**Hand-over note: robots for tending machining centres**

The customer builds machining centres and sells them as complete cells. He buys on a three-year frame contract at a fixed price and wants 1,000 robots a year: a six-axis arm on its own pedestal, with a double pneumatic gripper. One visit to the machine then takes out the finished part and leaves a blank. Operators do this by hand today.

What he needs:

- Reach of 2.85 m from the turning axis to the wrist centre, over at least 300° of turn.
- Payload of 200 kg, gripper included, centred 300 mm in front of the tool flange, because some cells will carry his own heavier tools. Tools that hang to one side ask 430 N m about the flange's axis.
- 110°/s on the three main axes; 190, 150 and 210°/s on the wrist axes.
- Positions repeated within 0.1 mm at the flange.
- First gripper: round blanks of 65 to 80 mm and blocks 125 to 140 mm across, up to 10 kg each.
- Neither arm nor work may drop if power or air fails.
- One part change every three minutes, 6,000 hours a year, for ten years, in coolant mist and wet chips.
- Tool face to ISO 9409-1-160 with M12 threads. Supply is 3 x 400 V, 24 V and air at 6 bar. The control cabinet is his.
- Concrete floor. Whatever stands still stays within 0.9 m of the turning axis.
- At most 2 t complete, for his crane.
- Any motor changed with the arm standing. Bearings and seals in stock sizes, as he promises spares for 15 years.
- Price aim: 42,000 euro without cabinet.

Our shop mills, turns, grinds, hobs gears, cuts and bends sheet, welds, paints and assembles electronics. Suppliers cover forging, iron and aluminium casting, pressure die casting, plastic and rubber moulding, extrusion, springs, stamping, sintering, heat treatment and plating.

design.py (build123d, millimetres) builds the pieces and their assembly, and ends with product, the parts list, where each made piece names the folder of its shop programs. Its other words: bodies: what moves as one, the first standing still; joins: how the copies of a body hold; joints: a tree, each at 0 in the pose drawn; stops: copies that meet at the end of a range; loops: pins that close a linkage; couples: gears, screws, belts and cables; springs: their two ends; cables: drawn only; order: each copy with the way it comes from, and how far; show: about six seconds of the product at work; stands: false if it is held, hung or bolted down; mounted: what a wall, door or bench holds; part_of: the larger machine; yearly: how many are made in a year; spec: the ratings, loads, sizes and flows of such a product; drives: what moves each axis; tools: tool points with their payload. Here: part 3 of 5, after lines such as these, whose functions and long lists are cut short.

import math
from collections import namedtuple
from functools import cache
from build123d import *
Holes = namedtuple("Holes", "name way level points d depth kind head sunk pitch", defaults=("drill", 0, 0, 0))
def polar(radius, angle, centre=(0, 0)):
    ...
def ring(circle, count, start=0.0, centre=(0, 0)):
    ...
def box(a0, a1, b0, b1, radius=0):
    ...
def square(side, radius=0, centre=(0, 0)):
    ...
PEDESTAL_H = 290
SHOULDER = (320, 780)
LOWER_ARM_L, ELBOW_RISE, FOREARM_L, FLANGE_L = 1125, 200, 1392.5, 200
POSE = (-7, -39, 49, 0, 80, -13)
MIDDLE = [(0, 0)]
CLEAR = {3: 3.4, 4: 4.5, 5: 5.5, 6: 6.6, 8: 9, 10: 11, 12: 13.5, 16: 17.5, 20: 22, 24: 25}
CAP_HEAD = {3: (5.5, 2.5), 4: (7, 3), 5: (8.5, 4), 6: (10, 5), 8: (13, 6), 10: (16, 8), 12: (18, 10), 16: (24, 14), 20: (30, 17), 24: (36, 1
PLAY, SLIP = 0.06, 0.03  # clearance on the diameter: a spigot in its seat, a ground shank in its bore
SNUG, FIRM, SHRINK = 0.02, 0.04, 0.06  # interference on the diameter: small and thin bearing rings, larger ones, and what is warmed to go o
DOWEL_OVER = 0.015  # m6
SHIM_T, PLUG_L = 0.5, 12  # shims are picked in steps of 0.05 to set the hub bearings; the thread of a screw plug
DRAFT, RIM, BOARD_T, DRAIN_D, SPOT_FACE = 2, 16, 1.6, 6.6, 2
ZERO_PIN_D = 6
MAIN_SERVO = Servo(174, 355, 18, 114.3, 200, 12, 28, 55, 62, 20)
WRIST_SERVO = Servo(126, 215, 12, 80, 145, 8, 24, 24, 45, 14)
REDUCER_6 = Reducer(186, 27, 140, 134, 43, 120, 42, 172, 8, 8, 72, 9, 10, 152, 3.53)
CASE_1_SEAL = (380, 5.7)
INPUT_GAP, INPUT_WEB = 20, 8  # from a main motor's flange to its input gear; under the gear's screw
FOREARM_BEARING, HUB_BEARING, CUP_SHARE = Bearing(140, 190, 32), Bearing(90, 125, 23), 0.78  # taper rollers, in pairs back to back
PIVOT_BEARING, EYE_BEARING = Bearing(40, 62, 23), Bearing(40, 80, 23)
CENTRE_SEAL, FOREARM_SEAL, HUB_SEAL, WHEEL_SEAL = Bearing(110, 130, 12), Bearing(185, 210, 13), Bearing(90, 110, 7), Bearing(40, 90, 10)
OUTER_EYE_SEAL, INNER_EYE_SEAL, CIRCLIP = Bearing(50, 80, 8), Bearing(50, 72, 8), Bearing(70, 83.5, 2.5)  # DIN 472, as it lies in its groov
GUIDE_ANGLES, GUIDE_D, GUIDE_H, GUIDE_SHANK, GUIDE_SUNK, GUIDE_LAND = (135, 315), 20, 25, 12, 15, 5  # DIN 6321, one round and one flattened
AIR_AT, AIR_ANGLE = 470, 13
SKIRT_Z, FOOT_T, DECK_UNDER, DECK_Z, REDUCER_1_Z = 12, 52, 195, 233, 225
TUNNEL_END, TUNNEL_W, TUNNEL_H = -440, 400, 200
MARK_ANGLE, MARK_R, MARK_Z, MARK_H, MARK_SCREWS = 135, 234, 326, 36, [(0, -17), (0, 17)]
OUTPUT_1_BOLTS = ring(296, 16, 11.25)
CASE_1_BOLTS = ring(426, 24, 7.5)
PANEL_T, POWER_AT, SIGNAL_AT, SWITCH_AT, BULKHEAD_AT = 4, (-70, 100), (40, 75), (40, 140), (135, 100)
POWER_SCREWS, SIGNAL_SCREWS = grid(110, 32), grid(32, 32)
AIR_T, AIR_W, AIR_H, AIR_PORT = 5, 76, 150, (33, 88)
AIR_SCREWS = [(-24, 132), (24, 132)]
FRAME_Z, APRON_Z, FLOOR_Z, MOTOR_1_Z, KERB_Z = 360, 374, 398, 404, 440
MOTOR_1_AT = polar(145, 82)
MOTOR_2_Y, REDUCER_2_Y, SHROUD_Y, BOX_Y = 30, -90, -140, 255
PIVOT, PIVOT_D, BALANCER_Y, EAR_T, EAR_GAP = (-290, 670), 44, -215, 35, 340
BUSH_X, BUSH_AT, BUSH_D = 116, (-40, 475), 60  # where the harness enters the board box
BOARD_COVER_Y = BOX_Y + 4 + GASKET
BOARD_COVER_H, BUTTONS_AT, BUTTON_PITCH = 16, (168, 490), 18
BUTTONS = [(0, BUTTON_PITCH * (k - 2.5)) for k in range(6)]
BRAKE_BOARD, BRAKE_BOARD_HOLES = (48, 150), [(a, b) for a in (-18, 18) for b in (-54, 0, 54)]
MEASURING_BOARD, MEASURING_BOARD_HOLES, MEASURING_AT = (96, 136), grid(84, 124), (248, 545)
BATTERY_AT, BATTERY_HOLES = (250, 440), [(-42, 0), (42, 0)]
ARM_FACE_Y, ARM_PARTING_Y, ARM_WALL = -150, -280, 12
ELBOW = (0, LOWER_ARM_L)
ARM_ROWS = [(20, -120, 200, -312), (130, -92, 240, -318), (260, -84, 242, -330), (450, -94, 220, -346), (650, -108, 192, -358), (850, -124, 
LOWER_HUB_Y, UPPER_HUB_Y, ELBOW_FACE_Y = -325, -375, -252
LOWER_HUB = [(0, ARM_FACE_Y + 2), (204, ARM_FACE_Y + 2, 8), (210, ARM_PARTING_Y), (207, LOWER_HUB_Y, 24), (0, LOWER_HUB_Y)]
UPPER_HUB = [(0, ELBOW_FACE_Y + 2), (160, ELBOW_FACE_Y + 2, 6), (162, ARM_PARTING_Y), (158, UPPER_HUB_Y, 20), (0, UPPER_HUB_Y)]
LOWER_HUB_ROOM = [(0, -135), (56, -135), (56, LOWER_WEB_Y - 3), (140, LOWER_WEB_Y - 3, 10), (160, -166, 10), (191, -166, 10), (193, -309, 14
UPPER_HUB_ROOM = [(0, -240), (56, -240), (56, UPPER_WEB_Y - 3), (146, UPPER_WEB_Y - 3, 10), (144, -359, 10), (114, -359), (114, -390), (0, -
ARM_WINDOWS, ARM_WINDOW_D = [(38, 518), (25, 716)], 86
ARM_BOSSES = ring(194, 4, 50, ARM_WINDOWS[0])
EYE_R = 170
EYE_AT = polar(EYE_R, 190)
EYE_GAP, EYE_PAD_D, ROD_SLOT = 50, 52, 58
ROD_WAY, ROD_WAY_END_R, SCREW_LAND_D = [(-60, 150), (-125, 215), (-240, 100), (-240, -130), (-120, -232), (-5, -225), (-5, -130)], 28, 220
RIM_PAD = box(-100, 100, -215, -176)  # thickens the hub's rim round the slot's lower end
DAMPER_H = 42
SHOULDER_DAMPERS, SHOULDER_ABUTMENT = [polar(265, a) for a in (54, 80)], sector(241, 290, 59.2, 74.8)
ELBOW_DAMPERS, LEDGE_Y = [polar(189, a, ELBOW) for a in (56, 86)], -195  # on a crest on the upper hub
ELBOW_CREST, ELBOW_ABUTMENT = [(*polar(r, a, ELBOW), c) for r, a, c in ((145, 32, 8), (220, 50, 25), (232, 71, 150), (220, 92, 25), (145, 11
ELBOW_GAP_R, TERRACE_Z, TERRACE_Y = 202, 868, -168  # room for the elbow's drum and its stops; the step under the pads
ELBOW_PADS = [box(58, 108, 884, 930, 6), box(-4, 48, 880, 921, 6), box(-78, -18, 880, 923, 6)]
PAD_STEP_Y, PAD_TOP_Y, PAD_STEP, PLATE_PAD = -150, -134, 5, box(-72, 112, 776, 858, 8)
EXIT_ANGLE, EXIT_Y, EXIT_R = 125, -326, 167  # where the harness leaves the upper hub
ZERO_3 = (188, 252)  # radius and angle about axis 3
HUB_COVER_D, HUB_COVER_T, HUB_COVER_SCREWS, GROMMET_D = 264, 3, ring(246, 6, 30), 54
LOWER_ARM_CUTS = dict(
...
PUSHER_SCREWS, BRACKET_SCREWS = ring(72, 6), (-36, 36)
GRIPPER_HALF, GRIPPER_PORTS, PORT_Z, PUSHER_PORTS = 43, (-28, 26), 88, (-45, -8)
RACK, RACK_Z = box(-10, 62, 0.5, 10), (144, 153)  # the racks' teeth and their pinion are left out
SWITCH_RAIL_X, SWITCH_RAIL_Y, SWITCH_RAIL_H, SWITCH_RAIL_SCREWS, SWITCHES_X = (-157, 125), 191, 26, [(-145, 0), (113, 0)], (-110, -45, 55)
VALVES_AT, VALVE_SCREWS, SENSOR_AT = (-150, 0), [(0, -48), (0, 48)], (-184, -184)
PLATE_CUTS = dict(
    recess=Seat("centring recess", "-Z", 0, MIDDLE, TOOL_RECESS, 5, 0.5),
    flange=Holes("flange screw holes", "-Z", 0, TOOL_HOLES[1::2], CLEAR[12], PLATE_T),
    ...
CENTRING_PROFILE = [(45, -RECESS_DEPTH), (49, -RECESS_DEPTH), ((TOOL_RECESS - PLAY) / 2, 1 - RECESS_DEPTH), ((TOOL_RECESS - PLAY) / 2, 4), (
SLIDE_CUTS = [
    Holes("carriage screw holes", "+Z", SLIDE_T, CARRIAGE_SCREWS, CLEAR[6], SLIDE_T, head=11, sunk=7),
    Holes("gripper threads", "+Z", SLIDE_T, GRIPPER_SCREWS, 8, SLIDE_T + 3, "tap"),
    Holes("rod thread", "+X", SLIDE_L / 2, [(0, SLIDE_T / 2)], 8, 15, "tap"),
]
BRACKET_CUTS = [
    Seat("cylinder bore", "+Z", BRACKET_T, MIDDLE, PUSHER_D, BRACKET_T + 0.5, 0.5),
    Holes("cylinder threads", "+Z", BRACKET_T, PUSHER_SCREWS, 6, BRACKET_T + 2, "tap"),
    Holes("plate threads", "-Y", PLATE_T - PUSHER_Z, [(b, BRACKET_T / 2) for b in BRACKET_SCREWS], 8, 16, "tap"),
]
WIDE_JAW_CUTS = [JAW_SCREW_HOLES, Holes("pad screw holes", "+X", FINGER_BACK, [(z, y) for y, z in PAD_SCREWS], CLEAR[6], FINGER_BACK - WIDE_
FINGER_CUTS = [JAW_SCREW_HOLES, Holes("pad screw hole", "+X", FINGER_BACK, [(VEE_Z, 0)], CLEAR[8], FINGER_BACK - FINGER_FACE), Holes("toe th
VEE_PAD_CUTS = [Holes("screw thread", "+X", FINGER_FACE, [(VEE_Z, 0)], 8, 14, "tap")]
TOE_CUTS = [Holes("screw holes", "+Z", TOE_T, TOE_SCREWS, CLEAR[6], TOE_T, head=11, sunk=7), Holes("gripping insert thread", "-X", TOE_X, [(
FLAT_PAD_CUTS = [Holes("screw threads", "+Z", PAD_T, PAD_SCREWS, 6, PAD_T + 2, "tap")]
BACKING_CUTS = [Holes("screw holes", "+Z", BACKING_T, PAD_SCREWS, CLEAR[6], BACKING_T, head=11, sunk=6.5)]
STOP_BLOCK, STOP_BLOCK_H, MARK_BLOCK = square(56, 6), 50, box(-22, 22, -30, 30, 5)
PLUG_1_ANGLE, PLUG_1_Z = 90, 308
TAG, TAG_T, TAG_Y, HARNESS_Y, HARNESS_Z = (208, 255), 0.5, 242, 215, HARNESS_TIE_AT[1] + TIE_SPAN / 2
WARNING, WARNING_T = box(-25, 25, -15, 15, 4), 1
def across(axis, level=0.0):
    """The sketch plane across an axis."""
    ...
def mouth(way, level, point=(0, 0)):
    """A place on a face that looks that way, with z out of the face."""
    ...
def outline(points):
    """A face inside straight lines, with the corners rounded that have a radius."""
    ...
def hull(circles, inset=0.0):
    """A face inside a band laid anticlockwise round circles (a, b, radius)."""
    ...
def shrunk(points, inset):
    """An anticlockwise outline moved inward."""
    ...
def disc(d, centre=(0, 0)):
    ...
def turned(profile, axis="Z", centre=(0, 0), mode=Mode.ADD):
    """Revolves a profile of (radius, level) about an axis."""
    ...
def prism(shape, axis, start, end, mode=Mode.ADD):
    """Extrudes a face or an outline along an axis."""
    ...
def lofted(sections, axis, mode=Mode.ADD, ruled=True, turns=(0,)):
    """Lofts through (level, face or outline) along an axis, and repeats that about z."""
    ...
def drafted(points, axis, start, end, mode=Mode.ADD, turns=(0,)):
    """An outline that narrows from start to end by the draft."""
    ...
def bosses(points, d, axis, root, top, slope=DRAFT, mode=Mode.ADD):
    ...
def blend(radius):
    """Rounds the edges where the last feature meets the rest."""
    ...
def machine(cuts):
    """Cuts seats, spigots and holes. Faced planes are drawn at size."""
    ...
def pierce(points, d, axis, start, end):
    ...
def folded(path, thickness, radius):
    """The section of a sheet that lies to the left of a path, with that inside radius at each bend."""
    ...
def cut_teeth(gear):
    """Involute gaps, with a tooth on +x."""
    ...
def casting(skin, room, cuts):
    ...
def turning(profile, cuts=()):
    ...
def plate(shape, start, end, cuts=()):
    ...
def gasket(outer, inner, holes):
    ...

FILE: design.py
def bare_board(size, holes):
    with BuildPart() as piece:
        with BuildSketch():
            Rectangle(*size)
            with Locations(*holes):
                Circle(1.6, mode=Mode.SUBTRACT)
        extrude(amount=BOARD_T)
    return piece.part


def make_measuring_board():
    return bare_board(MEASURING_BOARD, MEASURING_BOARD_HOLES)


def make_brake_board():
    return bare_board(BRAKE_BOARD, BRAKE_BOARD_HOLES)


# ================================================================ lower arm
def arm_sections(inset):
    face = ARM_FACE_Y - inset
    return [(z, [(rear + inset, ARM_PARTING_Y), (rear + 8 + inset, outer + inset, 26 - inset), (front - 10 - inset, outer + inset, 26 - inset), (front - inset, ARM_PARTING_Y), (front - 32 - inset, face, 18 - inset), (rear + 18 + inset, face, 18 - inset)]) for z, rear, front, outer in ARM_ROWS]


def terrace(inset):
    """The inner face steps down toward the elbow."""
    y, z = TERRACE_Y - inset, TERRACE_Z - inset
    prism([(y, z, 6), (y + 40, z - 10), (y + 40, LOWER_ARM_L), (y, LOWER_ARM_L)], "X", -250, 250, Mode.SUBTRACT)


def harness_exit():
    return Pos(0, EXIT_Y, LOWER_ARM_L) * Rot(0, -EXIT_ANGLE, 0) * mouth("+X", EXIT_R)


def rod_way():
    """The slot for rod and harness. Its ends are round, and it leaves the land under the reducer's screws standing."""
    with BuildPart() as way:
        prism(ROD_WAY, "Y", BALANCER_Y - ROD_SLOT / 2, BALANCER_Y + ROD_SLOT / 2)
        for (x0, z0), (x1, z1) in (ROD_WAY[:2], ROD_WAY[-2:]):
            end = faces().sort_by_distance(((x0 + x1) / 2, BALANCER_Y, (z0 + z1) / 2))[0]
            fillet(end.edges().filter_by(Plane.XZ), ROD_WAY_END_R)
        prism(disc(SCREW_LAND_D), "Y", LOWER_HUB_Y, ARM_FACE_Y, Mode.SUBTRACT)
    return way.part


@cache
def lower_arm_skin():
    with BuildPart() as skin:
        lofted(arm_sections(0), "Z", ruled=False)
        turned([(0, ELBOW_FACE_Y), (ELBOW_GAP_R - 3, ELBOW_FACE_Y, 10), (ELBOW_GAP_R, -140), (0, -140)], "Y", ELBOW, Mode.SUBTRACT)
        terrace(0)
        for pad in ELBOW_PADS:
            drafted(pad, "Y", TERRACE_Y - 2, PAD_STEP_Y)
            drafted(shrunk(pad, PAD_STEP), "Y", PAD_STEP_Y, PAD_TOP_Y)
        lofted([(ARM_FACE_Y - 2, PLATE_PAD), (ARM_FACE_Y + 3, shrunk(PLATE_PAD, 3))], "Y")  # takes the rating plate
        turned(LOWER_HUB, "Y")
        turned(UPPER_HUB, "Y", ELBOW)
        for end in (ELBOW_FACE_Y - 4, ARM_PARTING_Y - 6):
            drafted(ELBOW_CREST, "Y", ARM_PARTING_Y, end)
        extrude(harness_exit() * disc(GROMMET_D + 14), -16)
        bosses(ELBOW_DAMPERS, 30, "Y", ELBOW_FACE_Y - 6, LEDGE_Y)
        bosses(SHOULDER_DAMPERS, 48, "Y", ARM_FACE_Y - 4, ARM_FACE_Y + 4, 20)
        drafted(SHOULDER_ABUTMENT, "Y", ARM_FACE_Y - 4, ARM_FACE_Y + 4 + DAMPER_H)  # each damper is squeezed against an abutment
        drafted(ELBOW_ABUTMENT, "Y", ELBOW_FACE_Y - 6, LEDGE_Y + DAMPER_H)
        bosses(ARM_BOSSES, 22, "Y", ARM_FACE_Y - 2, ARM_FACE_Y + 9, 30)
    return skin.part


@cache
def lower_arm_room():
    with BuildPart() as room:
        lofted(arm_sections(ARM_WALL), "Z", ruled=False)
        turned([(0, ELBOW_FACE_Y - 14), (ELBOW_GAP_R + 11, ELBOW_FACE_Y - 14, 20), (ELBOW_GAP_R + 14, -140), (0, -140)], "Y", ELBOW, Mode.SUBTRACT)
        terrace(ARM_WALL)
        bosses([ELBOW], 280, "Y", -240, -400, 1, Mode.SUBTRACT)
        bosses(MIDDLE, 330, "Y", -140, -340, 1, Mode.SUBTRACT)
        turned(LOWER_HUB_ROOM, "Y")
        prism(RIM_PAD, "Y", LOWER_HUB_Y, ARM_FACE_Y, Mode.SUBTRACT)
        turned(UPPER_HUB_ROOM, "Y", ELBOW)
        extrude(harness_exit() * Pos(0, 0, 10) * disc(GROMMET_D), -45)
        add(rod_way())
        for root, side in ((-140, 1), (-335, -1)):
            bosses([EYE_AT], 70, "Y", root, BALANCER_Y + side * ROD_SLOT / 2, 3, Mode.SUBTRACT)
            bosses([EYE_AT], EYE_PAD_D, "Y", BALANCER_Y + side * ROD_SLOT / 2, BALANCER_Y + side * EYE_GAP / 2, 45, Mode.SUBTRACT)
        bosses(ARM_WINDOWS, ARM_WINDOW_D - 1, "Y", ARM_FACE_Y - 30, ARM_FACE_Y + 15)
        bosses(ARM_WINDOWS[1:], 26, "Y", -360, LOWER_ARM_CUTS["holder"].level, 10, Mode.SUBTRACT)
        prism(box(ARM_PARTING_Y - 12, ARM_PARTING_Y + 22, 655, 735, 14), "X", 150, 205)  # sling slot
    return room.part


def make_lower_arm():
    return casting(lower_arm_skin(), lower_arm_room(), LOWER_ARM_CUTS)


def make_hub_cover():
    with BuildPart() as piece:
        with BuildSketch():
            Circle(HUB_COVER_D / 2)
            with Locations(*HUB_COVER_SCREWS):
                Circle(CLEAR[6] / 2, mode=Mode.SUBTRACT)
        extrude(amount=HUB_COVER_T)
    return piece.part


# ================================================================ balancer
@cache
def balancer_housing_skin():
    with BuildPart() as skin:
        turned(CAN_PROFILE, "X")
        for side in (1, -1):
            bosses(MIDDLE, 80, "Y", side * 125, side * TRUNNION_Y, 8)
            blend(6)
    return skin.part


@cache
def balancer_housing_room():
    with BuildPart() as room:
        turned(CAN_ROOM, "X")
    return room.part


def make_balancer_housing():
    return casting(balancer_housing_skin(), balancer_housing_room(), CAN_CUTS)


def make_balancer_cap():
    return casting(turning(CAP_PROFILE), turning(CAP_ROOM), CAP_CUTS)


def make_balancer_rod():
    with BuildPart() as piece:
        prism(disc(ROD_D), "Z", 0, ROD_L)
        for side in (1, -1):
            prism(square(ROD_D, 0, (side * (ROD_FLATS + ROD_D) / 2, 0)), "Z", ROD_L - ROD_FLATS_L, ROD_L, Mode.SUBTRACT)  # held here while eye and piston are tightened
        machine(ROD_CUTS)
    return piece.part


def rod_eye_skin():
    with BuildPart() as skin:
        lofted([(z, hull(EYE, abs(z) * math.tan(math.radians(DRAFT)))) for z in (-EYE_W / 2, 0, EYE_W / 2)], "Z")
        split(bisect_by=across("X", -EYE_NECK))
    return skin.part


def make_rod_eye():
    with BuildPart() as piece:
        add(casting(rod_eye_skin(), turning(EYE_ROOM), EYE_CUTS))
        prism(disc(CIRCLIP.outer), "Z", EYE_BEARING.width / 2, EYE_BEARING.width / 2 + CIRCLIP_GROOVE, Mode.SUBTRACT)
    return piece.part


def make_piston():
    return turning(PISTON_PROFILE)


def make_guide_sleeve():
    return turning(SLEEVE_PROFILE, [sleeve_holes()])


def sleeve_holes():
    return Holes("screw holes", "+Z", 12, SLEEVE_SCREWS, CLEAR[8], 12)


def make_pivot_pin():
    return turning(PIVOT_PIN_PROFILE, PIVOT_PIN_CUTS)


def make_eye_pin():
    return turning(EYE_PIN_PROFILE, EYE_PIN_CUTS)


def make_eye_spacer():
    return turning(EYE_SPACER_PROFILE)


def coil(size, length):
    return turning(box(size.outer / 2 - size.wire, size.outer / 2, 0, length))  # the room that the fitted coils take


def make_outer_spring():
    return coil(OUTER_SPRING, OUTER_FITTED)


def make_inner_spring():
    return coil(INNER_SPRING, INNER_FITTED)


# ================================================================ gears of axes 4 and 5
def make_output_wheel():
    with BuildPart() as piece:
        turned(OUTPUT_WHEEL_PROFILE)
        machine([WHEEL_DISH, HUB_SCREW_HOLES, HUB_DOWEL_HOLES])
        cut_teeth(OUTPUT_WHEEL)
    return piece.part


def keyed_wheel(profile, gear, bore):
    with BuildPart() as piece:
        turned(profile)
        prism(box(0, bore / 2 + KEYWAY, -KEY_W / 2, KEY_W / 2), "Z", 0, COVER_BEARING_Z, Mode.SUBTRACT)
        cut_teeth(gear)
    return piece.part


def key_outline(z):
    return hull([(0, z + side * (KEY_L - KEY_W) / 2, KEY_W / 2) for side in (1, -1)])


def pinion_shaft(profile, gear, seat_d, key_z):
    with BuildPart() as piece:
        turned(profile)
        cut_teeth(gear)
        prism(key_outline(key_z), "X", seat_d / 2 - KEY_SUNK, seat_d, Mode.SUBTRACT)
    return piece.part


def make_middle_wheel():
    return keyed_wheel(MIDDLE_WHEEL_PROFILE, MIDDLE_WHEEL, MIDDLE_BORE)


def make_input_wheel():
    return keyed_wheel(INPUT_WHEEL_PROFILE, INPUT_WHEEL, INPUT_BORE)


def make_output_pinion():
    return pinion_shaft(OUTPUT_PINION_PROFILE, OUTPUT_PINION, MIDDLE_BORE, OUTPUT_KEY_Z)


def make_middle_pinion():
    return pinion_shaft(MIDDLE_PINION_PROFILE, MIDDLE_PINION, INPUT_BORE, MIDDLE_KEY_Z)


def make_eccentric_axle():
    with BuildPart() as piece:
        turned(AXLE_PROFILE)
        turned(ECCENTRIC_PROFILE, centre=(0, THROW))
        machine(AXLE_CUTS)
    return piece.part


def make_motor_pinion():
    with BuildPart() as piece:
        turned(MOTOR_PINION_PROFILE)
        machine([CROSS_PIN_HOLE])
        cut_teeth(MOTOR_PINION)
    return piece.part


def make_cable_tube():
    return turning(CABLE_TUBE_PROFILE, CABLE_TUBE_CUTS)


def make_hub_shim():
    with BuildPart() as piece:
        with BuildSketch():
            Circle(HUB_BEARING.bore / 2 - 1)
            Circle(HUB_BORE / 2 + 2, mode=Mode.SUBTRACT)
            for points, d in ((HUB_SCREWS, CLEAR[10]), (HUB_DOWELS, CLEAR[8])):
                with Locations(*points):
                    Circle(d / 2, mode=Mode.SUBTRACT)
        extrude(amount=SHIM_T)
    return piece.part


def scallops(circles, screws, crown):
    """Notches in a cover's edge for the screws' heads."""
    rim = hull(circles, 5).outer_wire()
    bosses([tuple(rim.closest_points(Vertex(*point, 0))[0])[:2] for point in screws.points], 17, "Z", crown, screws.level, mode=Mode.SUBTRACT)


def gear_cover_skin(circles, screws):
    with BuildPart() as skin:
        lofted([(-z, hull(circles, inset)) for z, inset in ((0, 0), (15, 0.8), (22, 4), (44, 23), (COVER_H, 30))], "Z")
        scallops(circles, screws, -COVER_H)
    return skin.part


def gear_cover_room(circles, cuts):
    with BuildPart() as room:
        lofted([(-z, hull(circles, inset)) for z, inset in ((-5, RIM - 0.5), (29, RIM + 2), (36, 25), (COVER_H - 7, 33))], "Z")
        seats, threads = cuts["shaft"].level, PLUG_L + SPOT_FACE - COVER_H
        for key, d, top in (("shaft", 58, seats), ("washer", 44, seats), ("tube", 72, seats), ("plugs", 24, threads), ("spare", 14, threads)):
            bosses(cuts[key].points if key in cuts else [], d, "Z", -COVER_H, top, 6, Mode.SUBTRACT)
    return room.part

# ================================================================ arm housing and forearm
@cache
def arm_housing_skin():
    with BuildPart() as skin:
        turned(BARREL_PROFILE, "X", BARREL)
        lofted([(z, box(rear, front, right, left, 14)) for z, rear, front, right, left in NECK_ROWS], "Z", ruled=False)
        turned(ELBOW_DRUM, "Y")
        blend(6)
        for x in (-124, 98):
            prism([(-115, -70), (42, 135, 10), (-40, 190), (-115, 150)], "X", x, x + 26)  # gussets beside motor 3
        prism(square(MAIN_SERVO.side + 4, 30), "Y", -110, MOTOR_3_Y)
        for face, root in ELBOW_STOPS:
            prism([polar(156, face), (*polar(ELBOW_STOP_R, face), 3), (*polar(ELBOW_STOP_R, (2 * face + root) / 3), 20), polar(156, root)], "Y", -185, -158)
        lofted([(x, hull(lifted(GEAR_CASE), inset)) for x, inset in ((GEARS_4_X - SEAM, 0), (-294, 0), (-290, 1.6), (-288, 6))], "X")
        prism(square(WRIST_SERVO.side + 4, 26, lifted(TRAIN_4)[3]), "X", -290, GEARS_4_X + FLOOR_T_GEARS)
        bosses(HOUSING_CUTS["shaft"].points, 54, "X", -292, GEARS_4_X + FLOOR_T_GEARS - 1, 30)
        bosses(HOUSING_CUTS["axle"].points, 20, "X", -292, GEARS_4_X - AXLE_BOSS_Z)
        prism(hull(lifted([(*ZERO_4, ZERO_LUG_D / 2), (0, -100, ZERO_LUG_D)])), "X", COLLAR_X - 26, HOUSING_CUTS["zero_4"].level)
        turned([(0, -149), (31, -149, 6), (28, -85, 8), (0, -85)], "Y", DRAIN_LUG)
        prism(hull([(*polar(ZERO_3[0] - 11, ZERO_3[1]), 23), (*polar(146, ZERO_3[1] - 3), 24)]), "Y", -136, HOUSING_CUTS["zero_3"].level)
        for top, points in (*BARREL_BOSSES, (HARNESS_PLATE_Y, HARNESS_PLATE_SCREWS)):
            bosses(points, 14, "Y", top - 26, top, 3)
        bosses(HOUSING_PADS, 28, "Z", ELBOW_RISE + 80, ELBOW_RISE + 112, 8)
    return skin.part


@cache
def arm_housing_room():
    with BuildPart() as room:
        prism(hull(lifted(GEAR_CASE), RIM), "X", GEARS_4_X - SEAM - 15, GEARS_4_X + 1)
        bosses([BARREL], HUB_BOSS_D, "X", GEARS_4_X + 1, GEARS_4_X - HUB_BOSS_Z, mode=Mode.SUBTRACT)
        turned(BARREL_ROOM, "X", BARREL)
        prism(disc(WRIST_SERVO.pilot - 6, lifted(TRAIN_4)[3]), "X", GEARS_4_X, GEARS_4_X + 35)
        turned(ELBOW_ROOM, "Y")
        prism(hull([(*DRAIN_LUG, 10), (-66, -95, 12)]), "Y", -134, -122)  # gallery to the drain
    return room.part


def make_arm_housing():
    return casting(arm_housing_skin(), arm_housing_room(), HOUSING_CUTS)


def make_elbow_cover():
    return casting(gear_cover_skin(GEAR_CASE, ELBOW_COVER_CUTS["screws"]), gear_cover_room(GEAR_CASE, ELBOW_COVER_CUTS), ELBOW_COVER_CUTS)


def make_harness_plate():
    with BuildPart() as piece:
        prism(folded(HARNESS_FOLD, HARNESS_PLATE_T, HARNESS_PLATE_T), "X", -200, 100)
        prism(HARNESS_FOOT + HARNESS_TONGUE, "Y", 0, TAG_Y, Mode.INTERSECT)
        pierce(HARNESS_PLATE_SCREWS, CLEAR[6], "Y", 0, TAG_Y)
        pierce(HARNESS_TIES, TIE_HOLE_D, "Y", 0, TAG_Y)
    return piece.part


@cache
def forearm_tube_skin():
    with BuildPart() as skin:
        turned(TUBE_PROFILE, "X")
        lug = box(153.5, 171.5, ZERO_4[1] - ZERO_LUG_D / 2, -100, 4)
        lofted([(y, shrunk(lug, abs(y) / 20)) for y in (-14, 0, 14)], "Y")
    return skin.part


@cache
def forearm_tube_room():
    with BuildPart() as room:
        turned(TUBE_ROOM, "X")
        drafted(TUBE_WINDOW, "Y", 40, 100)
    return room.part


def make_forearm_tube():
    return casting(forearm_tube_skin(), forearm_tube_room(), TUBE_CUTS)


@cache
def forearm_shaft_skin():
    with BuildPart() as skin:
        turned(SHAFT_PROFILE, "X")
    return skin.part


@cache
def forearm_shaft_room():
    with BuildPart() as room:
        prism(disc(HUB_BORE + 4), "X", SHAFT_REAR - 15, SHAFT_FRONT + 15)
    return room.part


def make_forearm_shaft():
    return casting(forearm_shaft_skin(), forearm_shaft_room(), SHAFT_CUTS)


def half_band():
    with BuildPart() as band:
        turned(tube(TUBE_D, 2 * CLAMP_R, 0, CLAMP_W))
        prism(box(-TUBE_D, TUBE_D, -TUBE_D, CLAMP_SPLIT), "Z", 0, CLAMP_W, Mode.SUBTRACT)
    return band.part


def make_clamp_saddle():
    with BuildPart() as piece:
        add(half_band())
        machine([SADDLE_THREADS])
        extrude(Rot(0, 0, COUPLING_ANGLE) * mouth("+X", CLAMP_R, *COUPLING_THREAD.points) * disc(COUPLING_THREAD.d), -COUPLING_THREAD.depth, mode=Mode.SUBTRACT)
    return piece.part


def make_clamp_strap():
    with BuildPart() as piece:
        add(half_band())
        machine([STRAP_HOLES])
    return piece.part


def make_service_tag():
    with BuildPart() as piece:
        prism(box(-14, TAG[0] - 14, -14, TAG[1] - 14, 6), "Z", 0, TAG_T)
        pierce(MIDDLE, TIE_HOLE_D, "Z", 0, TAG_T)
    return piece.part


# ================================================================ wrist
@cache
def wrist_fork_skin():
    with BuildPart() as skin:
        lofted([(CABLE_RIM_Y, hull(CABLE_CHEEK)), (-50, hull(CABLE_CHEEK)), (FORK_HALF + 8, hull(GEAR_CHEEK)), (GEARS_5_Y + SEAM, hull(GEAR_CHEEK))], "Y")
        turned(WRIST_NECK, "X")
        prism(box(FORK_END, 200, -FORK_HALF - 0.5, FORK_HALF + 0.5, 45), "Z", -150, 150, Mode.SUBTRACT)
        blend(6)
        bosses(FORK_CUTS["axle"].points, 20, "Y", FORK_HALF + 2, GEARS_5_Y + AXLE_BOSS_Z, 20)
        prism(hull([(*ZERO_5, ZERO_LUG_D / 2 - 2), (96, ZERO_5[1], ZERO_LUG_D / 2 + 2)]), "Y", FORK_HALF + 3, GEARS_5_Y)
    return skin.part


@cache
def wrist_fork_room():
    x = TRAIN_5[3][0]
    with BuildPart() as room:
        prism(box(x - 96, x + 69, -69, 69, 30)[1:3] + [(x - 60, 69, 40), (x - 100, 25, 30), (x - 100, -25, 30), (x - 60, -69, 40)], "Y", CABLE_RIM_Y - 10, FORK_HALF + 1)
        prism(square(WRIST_SERVO.side + 4, 26, TRAIN_5[3]), "Y", FORK_HALF, GEARS_5_Y, Mode.SUBTRACT)
        prism(disc(WRIST_SERVO.pilot - 6, TRAIN_5[3]), "Y", FORK_HALF - 5, GEARS_5_Y)
        prism(hull(GEAR_CHEEK, RIM), "Y", GEARS_5_Y - 1, GEARS_5_Y + SEAM + 15)
        prism(hull(CABLE_CHEEK, RIM), "Y", CABLE_RIM_Y - 15, 1 - GEARS_5_Y)
        for side in (1, -1):
            bosses(MIDDLE, HUB_BOSS_D, "Y", side * (GEARS_5_Y - 1), side * (GEARS_5_Y + HUB_BOSS_Z), mode=Mode.SUBTRACT)
            prism(disc(HUB_WAY), "Y", side * (FORK_HALF - 5), side * (GEARS_5_Y + HUB_BOSS_Z + 10))
        turned(WRIST_NECK_ROOM, "X")
    return room.part


def make_wrist_fork():
    return casting(wrist_fork_skin(), wrist_fork_room(), FORK_CUTS)


def make_wrist_cover():
    return casting(gear_cover_skin(GEAR_CHEEK, WRIST_COVER_CUTS["screws"]), gear_cover_room(GEAR_CHEEK, WRIST_COVER_CUTS), WRIST_COVER_CUTS)


@cache
def cable_cover_skin():
    with BuildPart() as skin:
        lofted([(z, hull(CABLE_CHEEK, inset)) for z, inset in ((0, 0), (12, 0.7), (19, 4), (38, 21), (CABLE_COVER_H, 28))], "Z")
        scallops(CABLE_CHEEK, CABLE_COVER_CUTS["screws"], CABLE_COVER_H)
    return skin.part


@cache
def cable_cover_room():
    with BuildPart() as room:
        lofted([(z, hull(CABLE_CHEEK, inset)) for z, inset in ((-5, RIM - 0.5), (22, RIM + 0.8), (32, 23), (CABLE_COVER_H - 5, 31))], "Z")
    return room.part


def make_cable_cover():
    return casting(cable_cover_skin(), cable_cover_room(), CABLE_COVER_CUTS)


def make_cable_gasket():
    return gasket(hull(CABLE_CHEEK), hull(CABLE_CHEEK, RIM), CABLE_COVER_SCREWS)


@cache
def tilt_housing_skin():
    with BuildPart() as skin:
        turned(TILT_PROFILE, "X")
        for side in (1, -1):
            bosses(MIDDLE, 106, "Y", side * 50, side * TILT_HALF, 4)
            blend(5)
        lofted([(55, box(-58, 88, -58, 58, 25)), (90, box(-54, 85, -56.5, 56.5, 26)), (115, box(-48, 80, -54, 54, 28)), (140, box(-28, 68, -45, 45, 30)), (150, box(-5, 50, -30, 30, 22))], "Z", ruled=False)
    return skin.part


@cache
def tilt_housing_room():
    with BuildPart() as room:
        prism(disc(TILT_BORE), "X", TILT_REAR - 15, REDUCER_6_X + 15)
        prism(disc(HUB_BORE), "Y", -TILT_HALF - 15, -40)
        lofted([(40, box(-44, 74, -44, 44, 16)), (110, box(-37, 69, -43, 43, 18)), (136, box(-12, 54, -30, 30, 18))], "Z")
    return room.part


def make_tilt_housing():
    return casting(tilt_housing_skin(), tilt_housing_room(), TILT_CUTS)


def make_motor_cover():
    return casting(turning(MOTOR_COVER_PROFILE), turning(MOTOR_COVER_ROOM), MOTOR_COVER_CUTS)


def make_trunnion():
    return turning(TRUNNION_PROFILE, [HUB_SCREW_HOLES])


def make_tool_disc():
    return turning(DISC_PROFILE, DISC_CUTS)


# ================================================================ gripper
def make_gripper_plate():
    return plate(square(PLATE_SIDE, PLATE_CORNER), 0, PLATE_T, PLATE_CUTS)


def make_centring_ring():
    return turning(CENTRING_PROFILE)


def make_slide_plate():
    return plate(SLIDE_PLATE, 0, SLIDE_T, SLIDE_CUTS)


def make_pusher_bracket():
    return plate(PUSHER_BRACKET, 0, BRACKET_T, BRACKET_CUTS)


def make_finger():
    return plate(FINGER, -FINGER_W / 2, FINGER_W / 2, FINGER_CUTS)


def make_wide_jaw():
    return plate(WIDE_JAW, -WIDE_JAW_W / 2, WIDE_JAW_W / 2, WIDE_JAW_CUTS)


def make_backing_strip():
    return plate(BACKING_STRIP, 0, BACKING_T, BACKING_CUTS)


def make_jaw_toe():
    return plate(TOE, 0, TOE_T, TOE_CUTS)


def make_flat_pad():
    with BuildPart() as piece:
        add(plate(FLAT_PAD, 0, PAD_T, FLAT_PAD_CUTS))
        for groove in PAD_GROOVES:
            prism(groove, "Z", 0, PAD_GROOVE_DEPTH, Mode.SUBTRACT)
    return piece.part


def make_vee_pad():
    return plate(VEE_PAD, -FINGER_W / 2, FINGER_W / 2, VEE_PAD_CUTS)


# ================================================================ bought parts
def tube(bore, outer, start, end):
    return box(bore / 2, outer / 2, start, end)


@cache
def make_cap_screw(d, length):
    head, key = CAP_HEAD[d]
    with BuildPart() as piece:
        turned([(0, -length), (d / 2 - 0.6, -length), (d / 2, 0.6 - length), (d / 2, 0), (head / 2, 0), (head / 2, 0.9 * d), (0.44 * head, d), (0, d)])
        prism(ring(key / math.cos(math.pi / 6), 6), "Z", 0.45 * d, d, Mode.SUBTRACT)
    return piece.part


def make_stud(d, length):
    return turning([(0, -length), (d / 2 - 0.6, -length), (d / 2, 0.6 - length), (d / 2, 0), (0, 0)])


def make_set_screw(d, length):
    with BuildPart() as piece:
        add(make_stud(d, length))
        prism(ring(d / 2 / math.cos(math.pi / 6), 6), "Z", -0.39 * length, 0, Mode.SUBTRACT)
    return piece.part


def make_nut(d, flats, height):
    with BuildPart() as piece:
        prism(ring(flats / math.cos(math.pi / 6), 6), "Z", 0, height)
        turned([(d / 2, 0), (flats / 2, 0), (0.585 * flats, d / 10), (0.585 * flats, height - d / 10), (flats / 2, height), (d / 2, height)], mode=Mode.INTERSECT)
    return piece.part


def make_washer(bore, outer, thickness):
    return turning(tube(bore, outer, 0, thickness))


def make_dowel(d, length):
    r = (d + DOWEL_OVER) / 2
    return turning([(0, 0), (0.4 * d, 0), (r, d / 10), (r, length - d / 10), (0.4 * d, length), (0, length)])


def make_o_ring(bore, cord):
    with BuildPart() as piece:
        Torus((bore + cord) / 2, cord / 2)
    return piece.part


def make_key():
    with BuildPart() as piece:
        prism(key_outline(0), "X", -KEY_SUNK, KEY_H - KEY_SUNK)
    return piece.part


def bearing_ring(size, inner):
    """The inner ring carries the rolling elements, drawn as one bead."""
    middle, bead, w = (size.bore + size.outer) / 4, (size.outer - size.bore) / 12, size.width
    edge, race, side = (size.bore / 2, middle - 0.02, 1) if inner else (size.outer / 2, middle + 0.02, -1)
    return turning([(edge, 0.6), (edge + side * 0.6, 0), (middle - side * bead / 2, 0), (middle - side * bead / 2, w / 5), (race, w / 5), (race + bead, w / 3), (race + bead, 2 * w / 3),
                    (race, 4 * w / 5), (middle - side * bead / 2, 4 * w / 5), (middle - side * bead / 2, w), (edge + side * 0.6, w), (edge, w - 0.6)])


def taper_ring(size, cone):
    """The cup's back face is z = 0. The cone carries the rollers, drawn as one body."""
    r, outer, w, cup = size.bore / 2, size.outer / 2, size.width, round(CUP_SHARE * size.width)
    nose, rib, small, large = (r + share * (outer - r) for share in (0.2, 0.4, 0.58, 0.85))
    if cone:
        return turning([(r, 0.6), (r + 0.6, 0), (nose, 0), (nose, cup / 10), (small + (large - small) / 10 - 0.02, cup / 10), (large - 0.02, cup), (rib, cup + 3), (rib, w), (r + 1.5, w), (r, w - 1.5)])
    return turning([(small, 0), (outer - 1.5, 0), (outer, 1.5), (outer, cup - 0.5), (outer - 0.5, cup), (large, cup)])


def make_circlip():
    with BuildPart() as piece:
        turned(tube(CIRCLIP.bore, CIRCLIP.outer, 0, CIRCLIP.width))
        prism(box(0, CIRCLIP.outer, -9, 9), "Z", 0, CIRCLIP.width, Mode.SUBTRACT)
        pierce([polar(37.5, angle) for angle in (-20, 20)], 3, "Z", 0, CIRCLIP.width)
    return piece.part


def make_grease_nipple():
    with BuildPart() as piece:
        turned([(0.8, -5), (3, -5), (3, 3), (2.2, 6), (3.2, 8), (2.2, 10), (0.8, 10)])
        prism(outline(ring(8, 6)) - disc(4), "Z", 0, 3)
    return piece.part


def make_guide_pin(flattened):
    """The flattened pin bears only across x, the line to the round one."""
    r = (GUIDE_D - SLIP) / 2
    with BuildPart() as piece:
        turned([(0, 0), (r, 0), (r, GUIDE_H - 6), (r - 1.6, GUIDE_H), (0, GUIDE_H)])
        if flattened:
            prism([(s * x, s * y) for s in (1, -1) for x, y in ((GUIDE_LAND / 2, -r - 0.2), (8, 0), (GUIDE_LAND / 2, r + 0.2))], "Z", 0, GUIDE_H, Mode.INTERSECT)
        add(make_stud(GUIDE_SHANK + SNUG, GUIDE_SUNK))  # n6
    return piece.part


def make_lip_seal(size):
    r, outer, w = size.bore / 2, size.outer / 2, size.width
    return turning([(r + 2, 0), (outer - 0.5, 0), (outer, 0.5), (outer, w), (outer - 2.5, w), (outer - 2.5, 2.5), (r + 4, 2.5), (r + 2.5, w - 1), (r, w - 1), (r, w - 2.5)])


def make_end_cap(size):
    outer, w = size.outer / 2, size.width
    return turning([(0, 0), (outer - 0.5, 0), (outer, 0.5), (outer, w), (outer - 2.5, w), (outer - 2.5, 2.5), (0, 2.5)])


def seal_groove(bore, cord, side=1):
    """A face groove that squeezes its O-ring by a fifth."""
    turned(tube(bore, bore + 2.6 * cord, 0, side * 0.8 * cord), mode=Mode.SUBTRACT)


def rotor_profile(servo, gap):
    """Journal, magnet stack, brake disc, journal and resolver rotor."""
    r, core, rear = servo.shaft / 2 + gap / 20, 0.27 * servo.side + gap, servo.length - servo.cap
    stations = [(0.16 * servo.length - gap, core), (rear - 40 + gap, r + gap), (rear - 26 - gap, core), (rear - 18 + gap, r), (rear + 4 - gap, r + 10 + gap), (rear + 20 + gap, 0)]
    profile = []
    for z, radius in stations:
        profile += [(r, z), (radius, z)]
        r = radius
    return profile


def make_motor(servo):
    """Housing with stator, brake and resolver; the flange's face is z = 0 and the socket looks along +x."""
    half, rear, bolts = servo.side / 2, servo.length - servo.cap, ring(servo.circle, 4, 45)
    with BuildPart() as piece:
        prism(square(servo.side), "Z", 0, servo.flange)
        prism(square(servo.side - 10), "Z", servo.flange, rear)
        lofted([(rear, square(servo.side - 2)), (servo.length - 5, square(servo.side - 4)), (servo.length, square(servo.side - 12))], "Z")
        prism(disc(servo.circle + 2 * servo.bolt), "Z", 0, servo.length, Mode.INTERSECT)
        for x, y in ring(servo.circle + 3.4 * servo.bolt, 4, 45):
            prism(square(4.6 * servo.bolt, 1.1 * servo.bolt, (x, y)), "Z", servo.flange, servo.length, Mode.SUBTRACT)
        for axis in "XY":
            for side in (1, -1):
                prism(box(-0.42 * half, 0.42 * half, servo.flange + 18, 0.72 * rear, 5), axis, side * (half - 8), side * half, Mode.SUBTRACT)
        for z, wall in ((rear - 9, half - 5), (servo.length - 0.4 * servo.cap, half - 1.5)):
            for y in (-0.23 * servo.side, 0.23 * servo.side):
                turned(tube(2.5, 8, 1 - wall, -wall - 1.5), "X", (y, z))  # screw heads
        turned([(0, 0), (servo.pilot / 2 - PLAY / 2, 0), (servo.pilot / 2 - PLAY / 2, -3), (servo.pilot / 2 - 1, -4), (0, -4)])
        prism(square(0.6 * servo.cap, 4, (0, servo.length - servo.cap / 2)), "X", half - 4, half + servo.socket)  # keyed plug on a swivel socket
        turned([(0, -4), (servo.shaft / 2 + 0.03, -4), *rotor_profile(servo, 0.6)], mode=Mode.SUBTRACT)
        seal_groove(servo.pilot + 3, 3)
        pierce(bolts, CLEAR[servo.bolt], "Z", 0, servo.flange)
    return piece.part


def make_rotor(servo, screw=0):
    """The shaft has a key and an end thread, or else a bore and a cross hole for a pinion's shank."""
    with BuildPart() as piece:
        turned([(0, -servo.reach), (servo.shaft / 2 - 0.5, -servo.reach), (servo.shaft / 2, 0.5 - servo.reach), *rotor_profile(servo, 0)])
        if screw:
            prism(box(0, servo.shaft / 2 + 2, -2.5, 2.5), "Z", 2 - servo.reach, -servo.reach / 2)
        else:
            pierce([(0, -FLOOR_T_GEARS - CROSS_PIN_Z)], CROSS_PIN_HOLE.d, "X", -servo.shaft, servo.shaft)
        pierce(MIDDLE, screw or SHANK_D, "Z", -servo.reach, SHAFT_END - SHANK_END + 2 - servo.reach)
    return piece.part


def make_input_gear(servo, screw, d, start, end):
    """On the motor's shaft, measured from its flange; the teeth of a bought reducer are left plain."""
    with BuildPart() as piece:
        turned([(servo.shaft / 2, -start), (d / 2, -start), (d / 2, 1 - end), (d / 2 - 1, -end), (0, -end), (0, -servo.reach), (servo.shaft / 2, -servo.reach)])
        prism(box(0, servo.shaft / 2 + 2.2, -2.5, 2.5), "Z", -servo.reach, -start, Mode.SUBTRACT)
        machine([Holes("screw hole", "-Z", -end, MIDDLE, CLEAR[screw], end, head=1.8 * screw, sunk=end - servo.reach - INPUT_WEB)])
    return piece.part


def main_bearings(radius, start, end):
    """The running face between a reducer's case and its output, with both rows of rollers."""
    return [(radius, start), *((radius + r, z + dz) for z in (start + 9, end - 9) for r, dz in ((0, -5), (4, -2), (4, 2), (0, 5))), (radius, end)]


def make_reducer_case(size, motor=None):
    """The case seats on z = 0 and the output looks along +z."""
    rear = (14 if motor else 0) - size.back
    with BuildPart() as piece:
        inside = main_bearings(size.output / 2, rear, size.flange)
        lid = [(16, -size.back), (16, rear - 1), (size.output / 2, rear - 1)] if motor else []
        turned([*lid, *inside, (size.outer / 2 - 1, size.flange), (size.outer / 2, size.flange - 1), (size.outer / 2, 0), (size.spigot / 2 - PLAY / 2, 0), (size.spigot / 2 - PLAY / 2, -10), (size.body / 2, -12), (size.body / 2, -size.back)])
        seal_groove(size.ring, size.cord)
        pierce(ring(size.circle, size.count), CLEAR[size.bolt], "Z", 0, size.flange)
        if motor:
            pierce(TILT_CUTS["zero_6"].points, CLEAR[ZERO_PIN_D], "Z", 0, size.flange)
            pierce(MIDDLE, motor.pilot, "Z", -size.back, 5 - size.back)
            pierce(ring(motor.circle, 4, 45), motor.bolt, "Z", -size.back, 12 - size.back)
    return piece.part


def make_reducer_output(size, gear_d, lid=0):
    r = size.output / 2 - PLAY / 2
    with BuildPart() as piece:
        turned([(gear_d / 2 + 1, lid - size.back), *main_bearings(r, lid - size.back, size.flange), (r, size.front - 1), (r - 1, size.front), (0, size.front), (0, size.front - 14), (gear_d / 2 + 1, size.front - 14)])
        pierce(ring(size.out_circle, size.out_count), size.out_bolt, "Z", size.front - 26, size.front)
    return piece.part


def make_reducer_1_case():
    with BuildPart() as piece:
        turned([*main_bearings(170, 238 - FRAME_Z, -30), (170, 6), (184, 6), (185 - PLAY / 2, 5), (185 - PLAY / 2, 0), (230, 0), (230, -70, 3), (196, -70), (196, 238 - FRAME_Z)])
        seal_groove(*CASE_1_SEAL, -1)
        machine([Holes("screw holes", "-Z", -70, CASE_1_BOLTS, CLEAR[12], 70, head=20, sunk=30)])
        pad = Rot(0, 0, MARK_ANGLE) * mouth("+X", MARK_R, (0, MARK_Z - FRAME_Z))
        extrude(pad * outline(MARK_BLOCK), -8)
        extrude([pad * disc(6, point) for point in MARK_SCREWS], -12, mode=Mode.SUBTRACT)
        boss = Rot(0, 0, PLUG_1_ANGLE) * mouth("+X", MARK_R, (0, PLUG_1_Z - FRAME_Z))
        extrude(boss * disc(28), -8)
        extrude(boss * disc(12), -PLUG_L - 4, mode=Mode.SUBTRACT)
    return piece.part


def make_reducer_1_output():
    """Carrier, centre gear and cable tube."""
    r, foot = 170 - PLAY / 2, REDUCER_1_Z - FRAME_Z
    with BuildPart() as piece:
        turned([(50, foot), (r - 1, foot), (r, foot + 1), *main_bearings(r, 238 - FRAME_Z, -30), (124, -30), (124, -2), (CENTRE_SEAL.bore / 2, -2), (CENTRE_SEAL.bore / 2, 23), (53, 26), (50, 26)])
        pierce(OUTPUT_1_BOLTS, 16, "Z", foot, foot + 26)
    return piece.part


def make_damper():
    return turning([(5.5, 0), (22, 0), (21, DAMPER_H, 6), (9, DAMPER_H), (9, 14), (5.5, 14)])


def make_oil_plug():
    with BuildPart() as piece:
        turned([(0, -PLUG_L), (6, -PLUG_L), (6, 0), (10, 0), (10, 4), (9, 5), (0, 5)])
        prism(ring(7, 6), "Z", 0, 5, Mode.SUBTRACT)
    return piece.part


def make_vent_plug():
    return turning([(0, -PLUG_L), (6, -PLUG_L), (6, 0), (15, 0), (15, 14, 4), (0, 14)])


def make_cable_holder():
    with BuildPart() as piece:
        turned([(0, -10), (5, -10), (5, 0), (11, 0), (11, 6), (7, 10), (7, 22), (0, 22)])
        turned(box(19, 27, -9, 9, 3), "X", (0, 44))
    return piece.part


def make_cable_tie(reach, radius):
    """A closed loop through two holes of a plate whose back is y = 0, with its locking head."""
    loop = [(-3, 0, 1.5), (reach, 0, radius), (reach, TIE_SPAN, radius), (-3, TIE_SPAN, 1.5)]
    with BuildPart() as piece:
        for side, mode in ((1, Mode.ADD), (-1, Mode.SUBTRACT)):
            prism(Face(outline(loop).outer_wire().offset_2d(side * TIE_T / 2)), "X", -TIE_W / 2, TIE_W / 2, mode)
        prism(box(6, 12, TIE_SPAN - 1, TIE_SPAN + 4, 1), "X", -3.2, 3.2)
    return piece.part


def make_hose_coupling():
    with BuildPart() as piece:
        turned([(0, -COUPLING_STUD), (5, -COUPLING_STUD), (5, 0), (20, 0), (20, 38, 10), (0, 38)])
        lofted([(x, disc(d, (0, 19))) for x, d in ((0, 32), (30, 36))], "X", turns=(60, 180))
    return piece.part


def make_grommet():
    return turning([(22, -20), (GROMMET_D / 2 - 2, -20), (GROMMET_D / 2, -16), (GROMMET_D / 2, 0), (33, 0), (32, 8, 3), (22, 8, 3)])


def make_harness_bush():
    return turning([(19, -20), (BUSH_D / 2 - 2, -20), (BUSH_D / 2, -16), (BUSH_D / 2, 0), (36, 0), (36, 4, 2), (19, 4)])


def make_power_socket():
    with BuildPart() as piece:
        prism(box(-61, 61, -22, 22, 4), "Z", 0, 5)
        prism(box(-47, 47, -21, 21, 5), "Z", 5, 30)
        prism(box(-42, 42, -17, 17, 3), "Z", -22, 0)
        prism([(-43, -17), (43, -17), (43, 10), (36, 17), (-43, 17)], "Z", 14, 30, Mode.SUBTRACT)  # keyed by its corner
        pierce(POWER_SCREWS, CLEAR[4], "Z", 0, 5)
    return piece.part


def make_signal_socket():
    with BuildPart() as piece:
        prism(square(42, 4), "Z", 0, 5)
        turned([(0, -18), (13, -18), (13, 5), (16, 5), (16, 24), (13, 24), (13, 12), (0, 12)])
        prism(box(11, 14, -1.5, 1.5), "Z", 12, 24)  # key
        pierce(SIGNAL_SCREWS, CLEAR[4], "Z", 0, 5)
    return piece.part


def make_air_bulkhead():
    with BuildPart() as piece:
        turned([(0, -14), (5, -14), (5, 0), (9, 0), (9, 28), (0, 28)])
        prism(ring(22, 6), "Z", 0, 8)
        pierce(MIDDLE, 6, "Z", -14, 28)
    return piece.part

def make_air_unit():
    """Shut-off valve with its coupling, and the filter regulator; x = 0 is the bracket's back."""
    x, z = AIR_PORT
    with BuildPart() as piece:
        prism(box(-32, 32, z - 20, 142, 4), "X", AIR_T, AIR_T + 8)
        prism(box(-26, 26, z - 24, z + 24, 5), "X", AIR_T + 8, x + 24)
        turned([(0, 20), (8, 20), (8, 26), (17, 32), (17, z + 30), (14, z + 32), (14, z + 54, 3), (0, z + 54)], "Z", (x, 0))
        prism(disc(34, (0, z)), "X", x + 24, x + 38)
        prism(disc(18, AIR_PORT), "Y", -48, 48)
        prism(box(x - 14, x + 57, -58, -22, 5), "Z", z - 18, z + 22)
        turned([(0, -108), (5, -108), (5, -66), (10, -62), (10, -40), (14, -36), (14, 40), (10, 44), (10, z), (0, z)], "Z", (x + 41, -37))
        pierce(AIR_SCREWS, 6, "X", AIR_T, AIR_T + 8)
    return piece.part


def make_battery():
    with BuildPart() as piece:
        prism(box(-48, 48, -8, 8, 4), "Z", 0, BOARD_T)
        prism(box(-35, 35, -24, 24, 5), "Z", 0, 36)
        pierce(BATTERY_HOLES, CLEAR[3], "Z", 0, BOARD_T)
    return piece.part


def make_button_strip():
    with BuildPart() as piece:
        prism(box(-13, 13, -62, 62, 12), "Z", -3, 0)
        bosses(BUTTONS, 11, "Z", -3, -6, 20)
        bosses(BUTTONS, 7, "Z", 0, BOARD_COVER_H - 5.5, 0)  # the stems end 0.5 short of the switches
    return piece.part


def make_warning_plate():
    return plate(WARNING, 0, WARNING_T)


def make_rail():
    with BuildPart() as piece:
        prism([(s * y, z) for s in (1, -1) for y, z in [(11.5, 0), (11.5, 9), (8.5, 12), (11.5, 16), (11.5, 22)][::s]], "X", -190, 90)
        machine([Holes("screw holes", "+Z", 22, RAIL_SCREWS, CLEAR[6], 22, head=11, sunk=9)])
    return piece.part


def make_carriage():
    with BuildPart() as piece:
        prism(box(-24, 24, 6, SLIDE_Z - PLATE_T, 1), "X", -53, 53)
        prism([(s * y, z) for s in (1, -1) for y, z in [(11.53, 0), (11.53, 9), (8.54, 12), (11.53, 15.98), (11.53, 22.03)][::s]], "X", -53, 53, Mode.SUBTRACT)
        pierce(CARRIAGE_SCREWS, 6, "Z", SLIDE_Z - PLATE_T - 9, SLIDE_Z - PLATE_T)
    return piece.part


def jaw_section(play):
    floor, shoulder = JAW_SLOT_Z
    return [(s * (y + play), z) for s in (1, -1) for y, z in [(22, floor - play), (22, shoulder + play), (16, shoulder + play), (16, JAW_Z)][::s]]


def make_gripper_body():
    top = SLIDE_Z + SLIDE_T
    with BuildPart() as piece:
        prism(box(-GRIPPER_L / 2, GRIPPER_L / 2, -GRIPPER_HALF, GRIPPER_HALF, 4), "Z", top, GUIDE_Z)
        prism(box(-GUIDE_L / 2, GUIDE_L / 2, -GRIPPER_HALF, GRIPPER_HALF, 2), "Z", GUIDE_Z, top + GRIPPER_H)
        prism(box(-67, 67, -10.5, 10.5), "Z", RACK_Z[0] - 0.5, RACK_Z[1] + 2, Mode.SUBTRACT)
        for side in (1, -1):
            prism(jaw_section(0.03), "X", side * (JAW_X[0] + JAW_RANGE[0]), side * (JAW_X[1] + JAW_RANGE[1]), Mode.SUBTRACT)
            for x in (-6, 6):
                prism(box(x - 2, x + 2, side * GRIPPER_HALF - 3, side * GRIPPER_HALF + 3), "Z", top, GUIDE_Z + 4, Mode.SUBTRACT)  # switch grooves
            pierce([(-48, 133), (48, 133)], 10, "Y", side * GRIPPER_HALF, side * (GRIPPER_HALF - 10))  # for side mounting
        pierce([(x, PORT_Z) for x in GRIPPER_PORTS], 10, "Y", -GRIPPER_HALF, 10 - GRIPPER_HALF)
        machine([Holes("screw holes", "+Z", top + GRIPPER_H, GRIPPER_SCREWS, CLEAR[8], GRIPPER_H, head=15, sunk=GRIPPER_H - 36)])
    return piece.part


def make_base_jaw():
    with BuildPart() as piece:
        prism(jaw_section(0), "X", *JAW_X)
        prism(RACK, "Z", *RACK_Z)
        prism(box(46, 62, 0.5, 10), "Z", RACK_Z[1], RACK_Z[1] + 2)
        pierce(JAW_SCREWS, 8, "Z", JAW_Z - 15, JAW_Z)
    return piece.part


def make_gripping_insert():
    return turning([(0, -10), (3, -10), (3, 0), (10, 0), (10, 5), (9, 6), (0, 6)])


def make_check_valve():
    """An elbow with its tube toward -x. It keeps the air in the gripper until the other port is fed."""
    with BuildPart() as piece:
        turned([(0, -7), (5, -7), (5, 0), (8, 0), (8, 26, 2), (0, 26)])
        prism(disc(12, (0, 16)), "X", -20, 0)
        pierce(MIDDLE, 4, "Z", -7, 19)
        pierce([(0, 16)], 3, "X", -20, 0)
    return piece.part


def make_switch_rail():
    with BuildPart() as piece:
        prism(box(*SWITCH_RAIL_X, -6, 6), "Z", 0, SWITCH_RAIL_H)
        bosses([(x, SWITCH_RAIL_H / 2) for x in SWITCHES_X], 14, "Y", -6, -13)
        pierce(SWITCH_RAIL_SCREWS, CLEAR[6], "Z", 0, SWITCH_RAIL_H)
    return piece.part


def make_pusher_barrel():
    with BuildPart() as piece:
        turned([(8.03, -53), (27, -53), (PUSHER_D / 2 - 0.05, -52), (PUSHER_D / 2 - 0.05, BRACKET_T), (43, BRACKET_T), (43, 25), (42, 26), (22, 26), (20, 34), (0, 34),
                (0, -20 + SLIDE_RANGE[1]), (20, -20 + SLIDE_RANGE[1]), (20, -34 + SLIDE_RANGE[0]), (8.03, -34 + SLIDE_RANGE[0])])
        pierce(PUSHER_SCREWS, CLEAR[6], "Z", BRACKET_T, 26)
    return piece.part


ROD_SHOULDER = GRIPPER_X + SLIDE_L / 2 - BRACKET_X


def make_pusher_rod():
    return turning([(0, ROD_SHOULDER - 12), (4, ROD_SHOULDER - 12), (4, ROD_SHOULDER), (8, ROD_SHOULDER), (8, -34), (19.97, -34), (19.97, -20), (0, -20)])


def make_valve_block():
    with BuildPart() as piece:
        prism(box(-35, 35, -56, 56, 3), "Z", 0, 14)
        for y in (-30, -10, 10, 30):
            prism(box(-38, 38, y - 9, y + 9, 2), "Z", 14, 58)
        pierce(VALVE_SCREWS, CLEAR[6], "Z", 0, 14)
    return piece.part


def make_part_sensor():
    return turning([(0, -12), (6, -12), (6, 0), (9, 0), (9, 28), (11, 30), (11, 84), (9, 88), (0, 88)])


# ================================================================ the links' frames in the pose
FRAME = Pos(0, 0, PEDESTAL_H) * Rot(0, 0, 180)
BASE = FRAME * Rot(0, 0, -POSE[0])
FLOOR = BASE * Pos(0, 0, -PEDESTAL_H)
LOWER = FRAME * Pos(SHOULDER[0], 0, SHOULDER[1]) * Rot(0, POSE[1], 0)
HOUSING = LOWER * Pos(0, 0, LOWER_ARM_L) * Rot(0, POSE[2], 0)
FOREARM = HOUSING * Pos(0, 0, ELBOW_RISE) * Rot(POSE[3], 0, 0)
WRIST = FOREARM * Pos(FOREARM_L, 0, 0)
TILT = WRIST * Rot(0, POSE[4], 0)
TOOL = TILT * Pos(FLANGE_L, 0, 0) * Rot(0, 90, 0) * Rot(0, 0, 180 + POSE[5])

EYE_IN_FRAME = polar(EYE_R, 190 - POSE[1], SHOULDER)
BALANCER_L = math.dist(EYE_IN_FRAME, PIVOT)
BALANCER = FRAME * Pos(PIVOT[0], BALANCER_Y, PIVOT[1]) * Rot(0, -math.degrees(math.asin((EYE_IN_FRAME[1] - PIVOT[1]) / BALANCER_L)), 0)
CAP = BALANCER * mouth("+X", CAN_SEAT)
ROD = BALANCER * Pos(BALANCER_L, 0, 0)
OUTER_FITTED = CAN_SEAT + PISTON_FACE - BALANCER_L
INNER_FITTED = OUTER_FITTED - PISTON_STEP

AIR = BASE * Rot(0, 0, AIR_ANGLE) * Pos(AIR_AT, 0, 0)
PANEL = BASE * mouth("+X", TUNNEL_END - PANEL_T)
MARK = FRAME * Rot(0, 0, MARK_ANGLE) * mouth("+X", MARK_R, (0, MARK_Z))
LID = FRAME * mouth("-Y", BOARD_COVER_Y)
MOTOR_1 = FRAME * mouth("+Z", MOTOR_1_Z, MOTOR_1_AT) * Rot(0, 0, -90)
MOTOR_2 = FRAME * mouth("+Y", MOTOR_2_Y, SHOULDER) * Rot(0, 0, 180)
MOTOR_3 = HOUSING * mouth("+Y", MOTOR_3_Y)
MOTOR_4 = HOUSING * mouth("+X", GEARS_4_X + FLOOR_T_GEARS, lifted(TRAIN_4)[3]) * Rot(0, 0, -90)
MOTOR_5 = WRIST * mouth("-Y", FORK_HALF, TRAIN_5[3]) * Rot(0, 0, 180)
MOTOR_6 = TILT * mouth("-X", REDUCER_6_X - REDUCER_6.back) * Rot(0, 0, 180)
CASE_2 = FRAME * mouth("-Y", REDUCER_2_Y, SHOULDER)
CASE_3 = HOUSING * mouth("-Y", REDUCER_3_Y)
CASE_6 = TILT * mouth("+X", REDUCER_6_X)
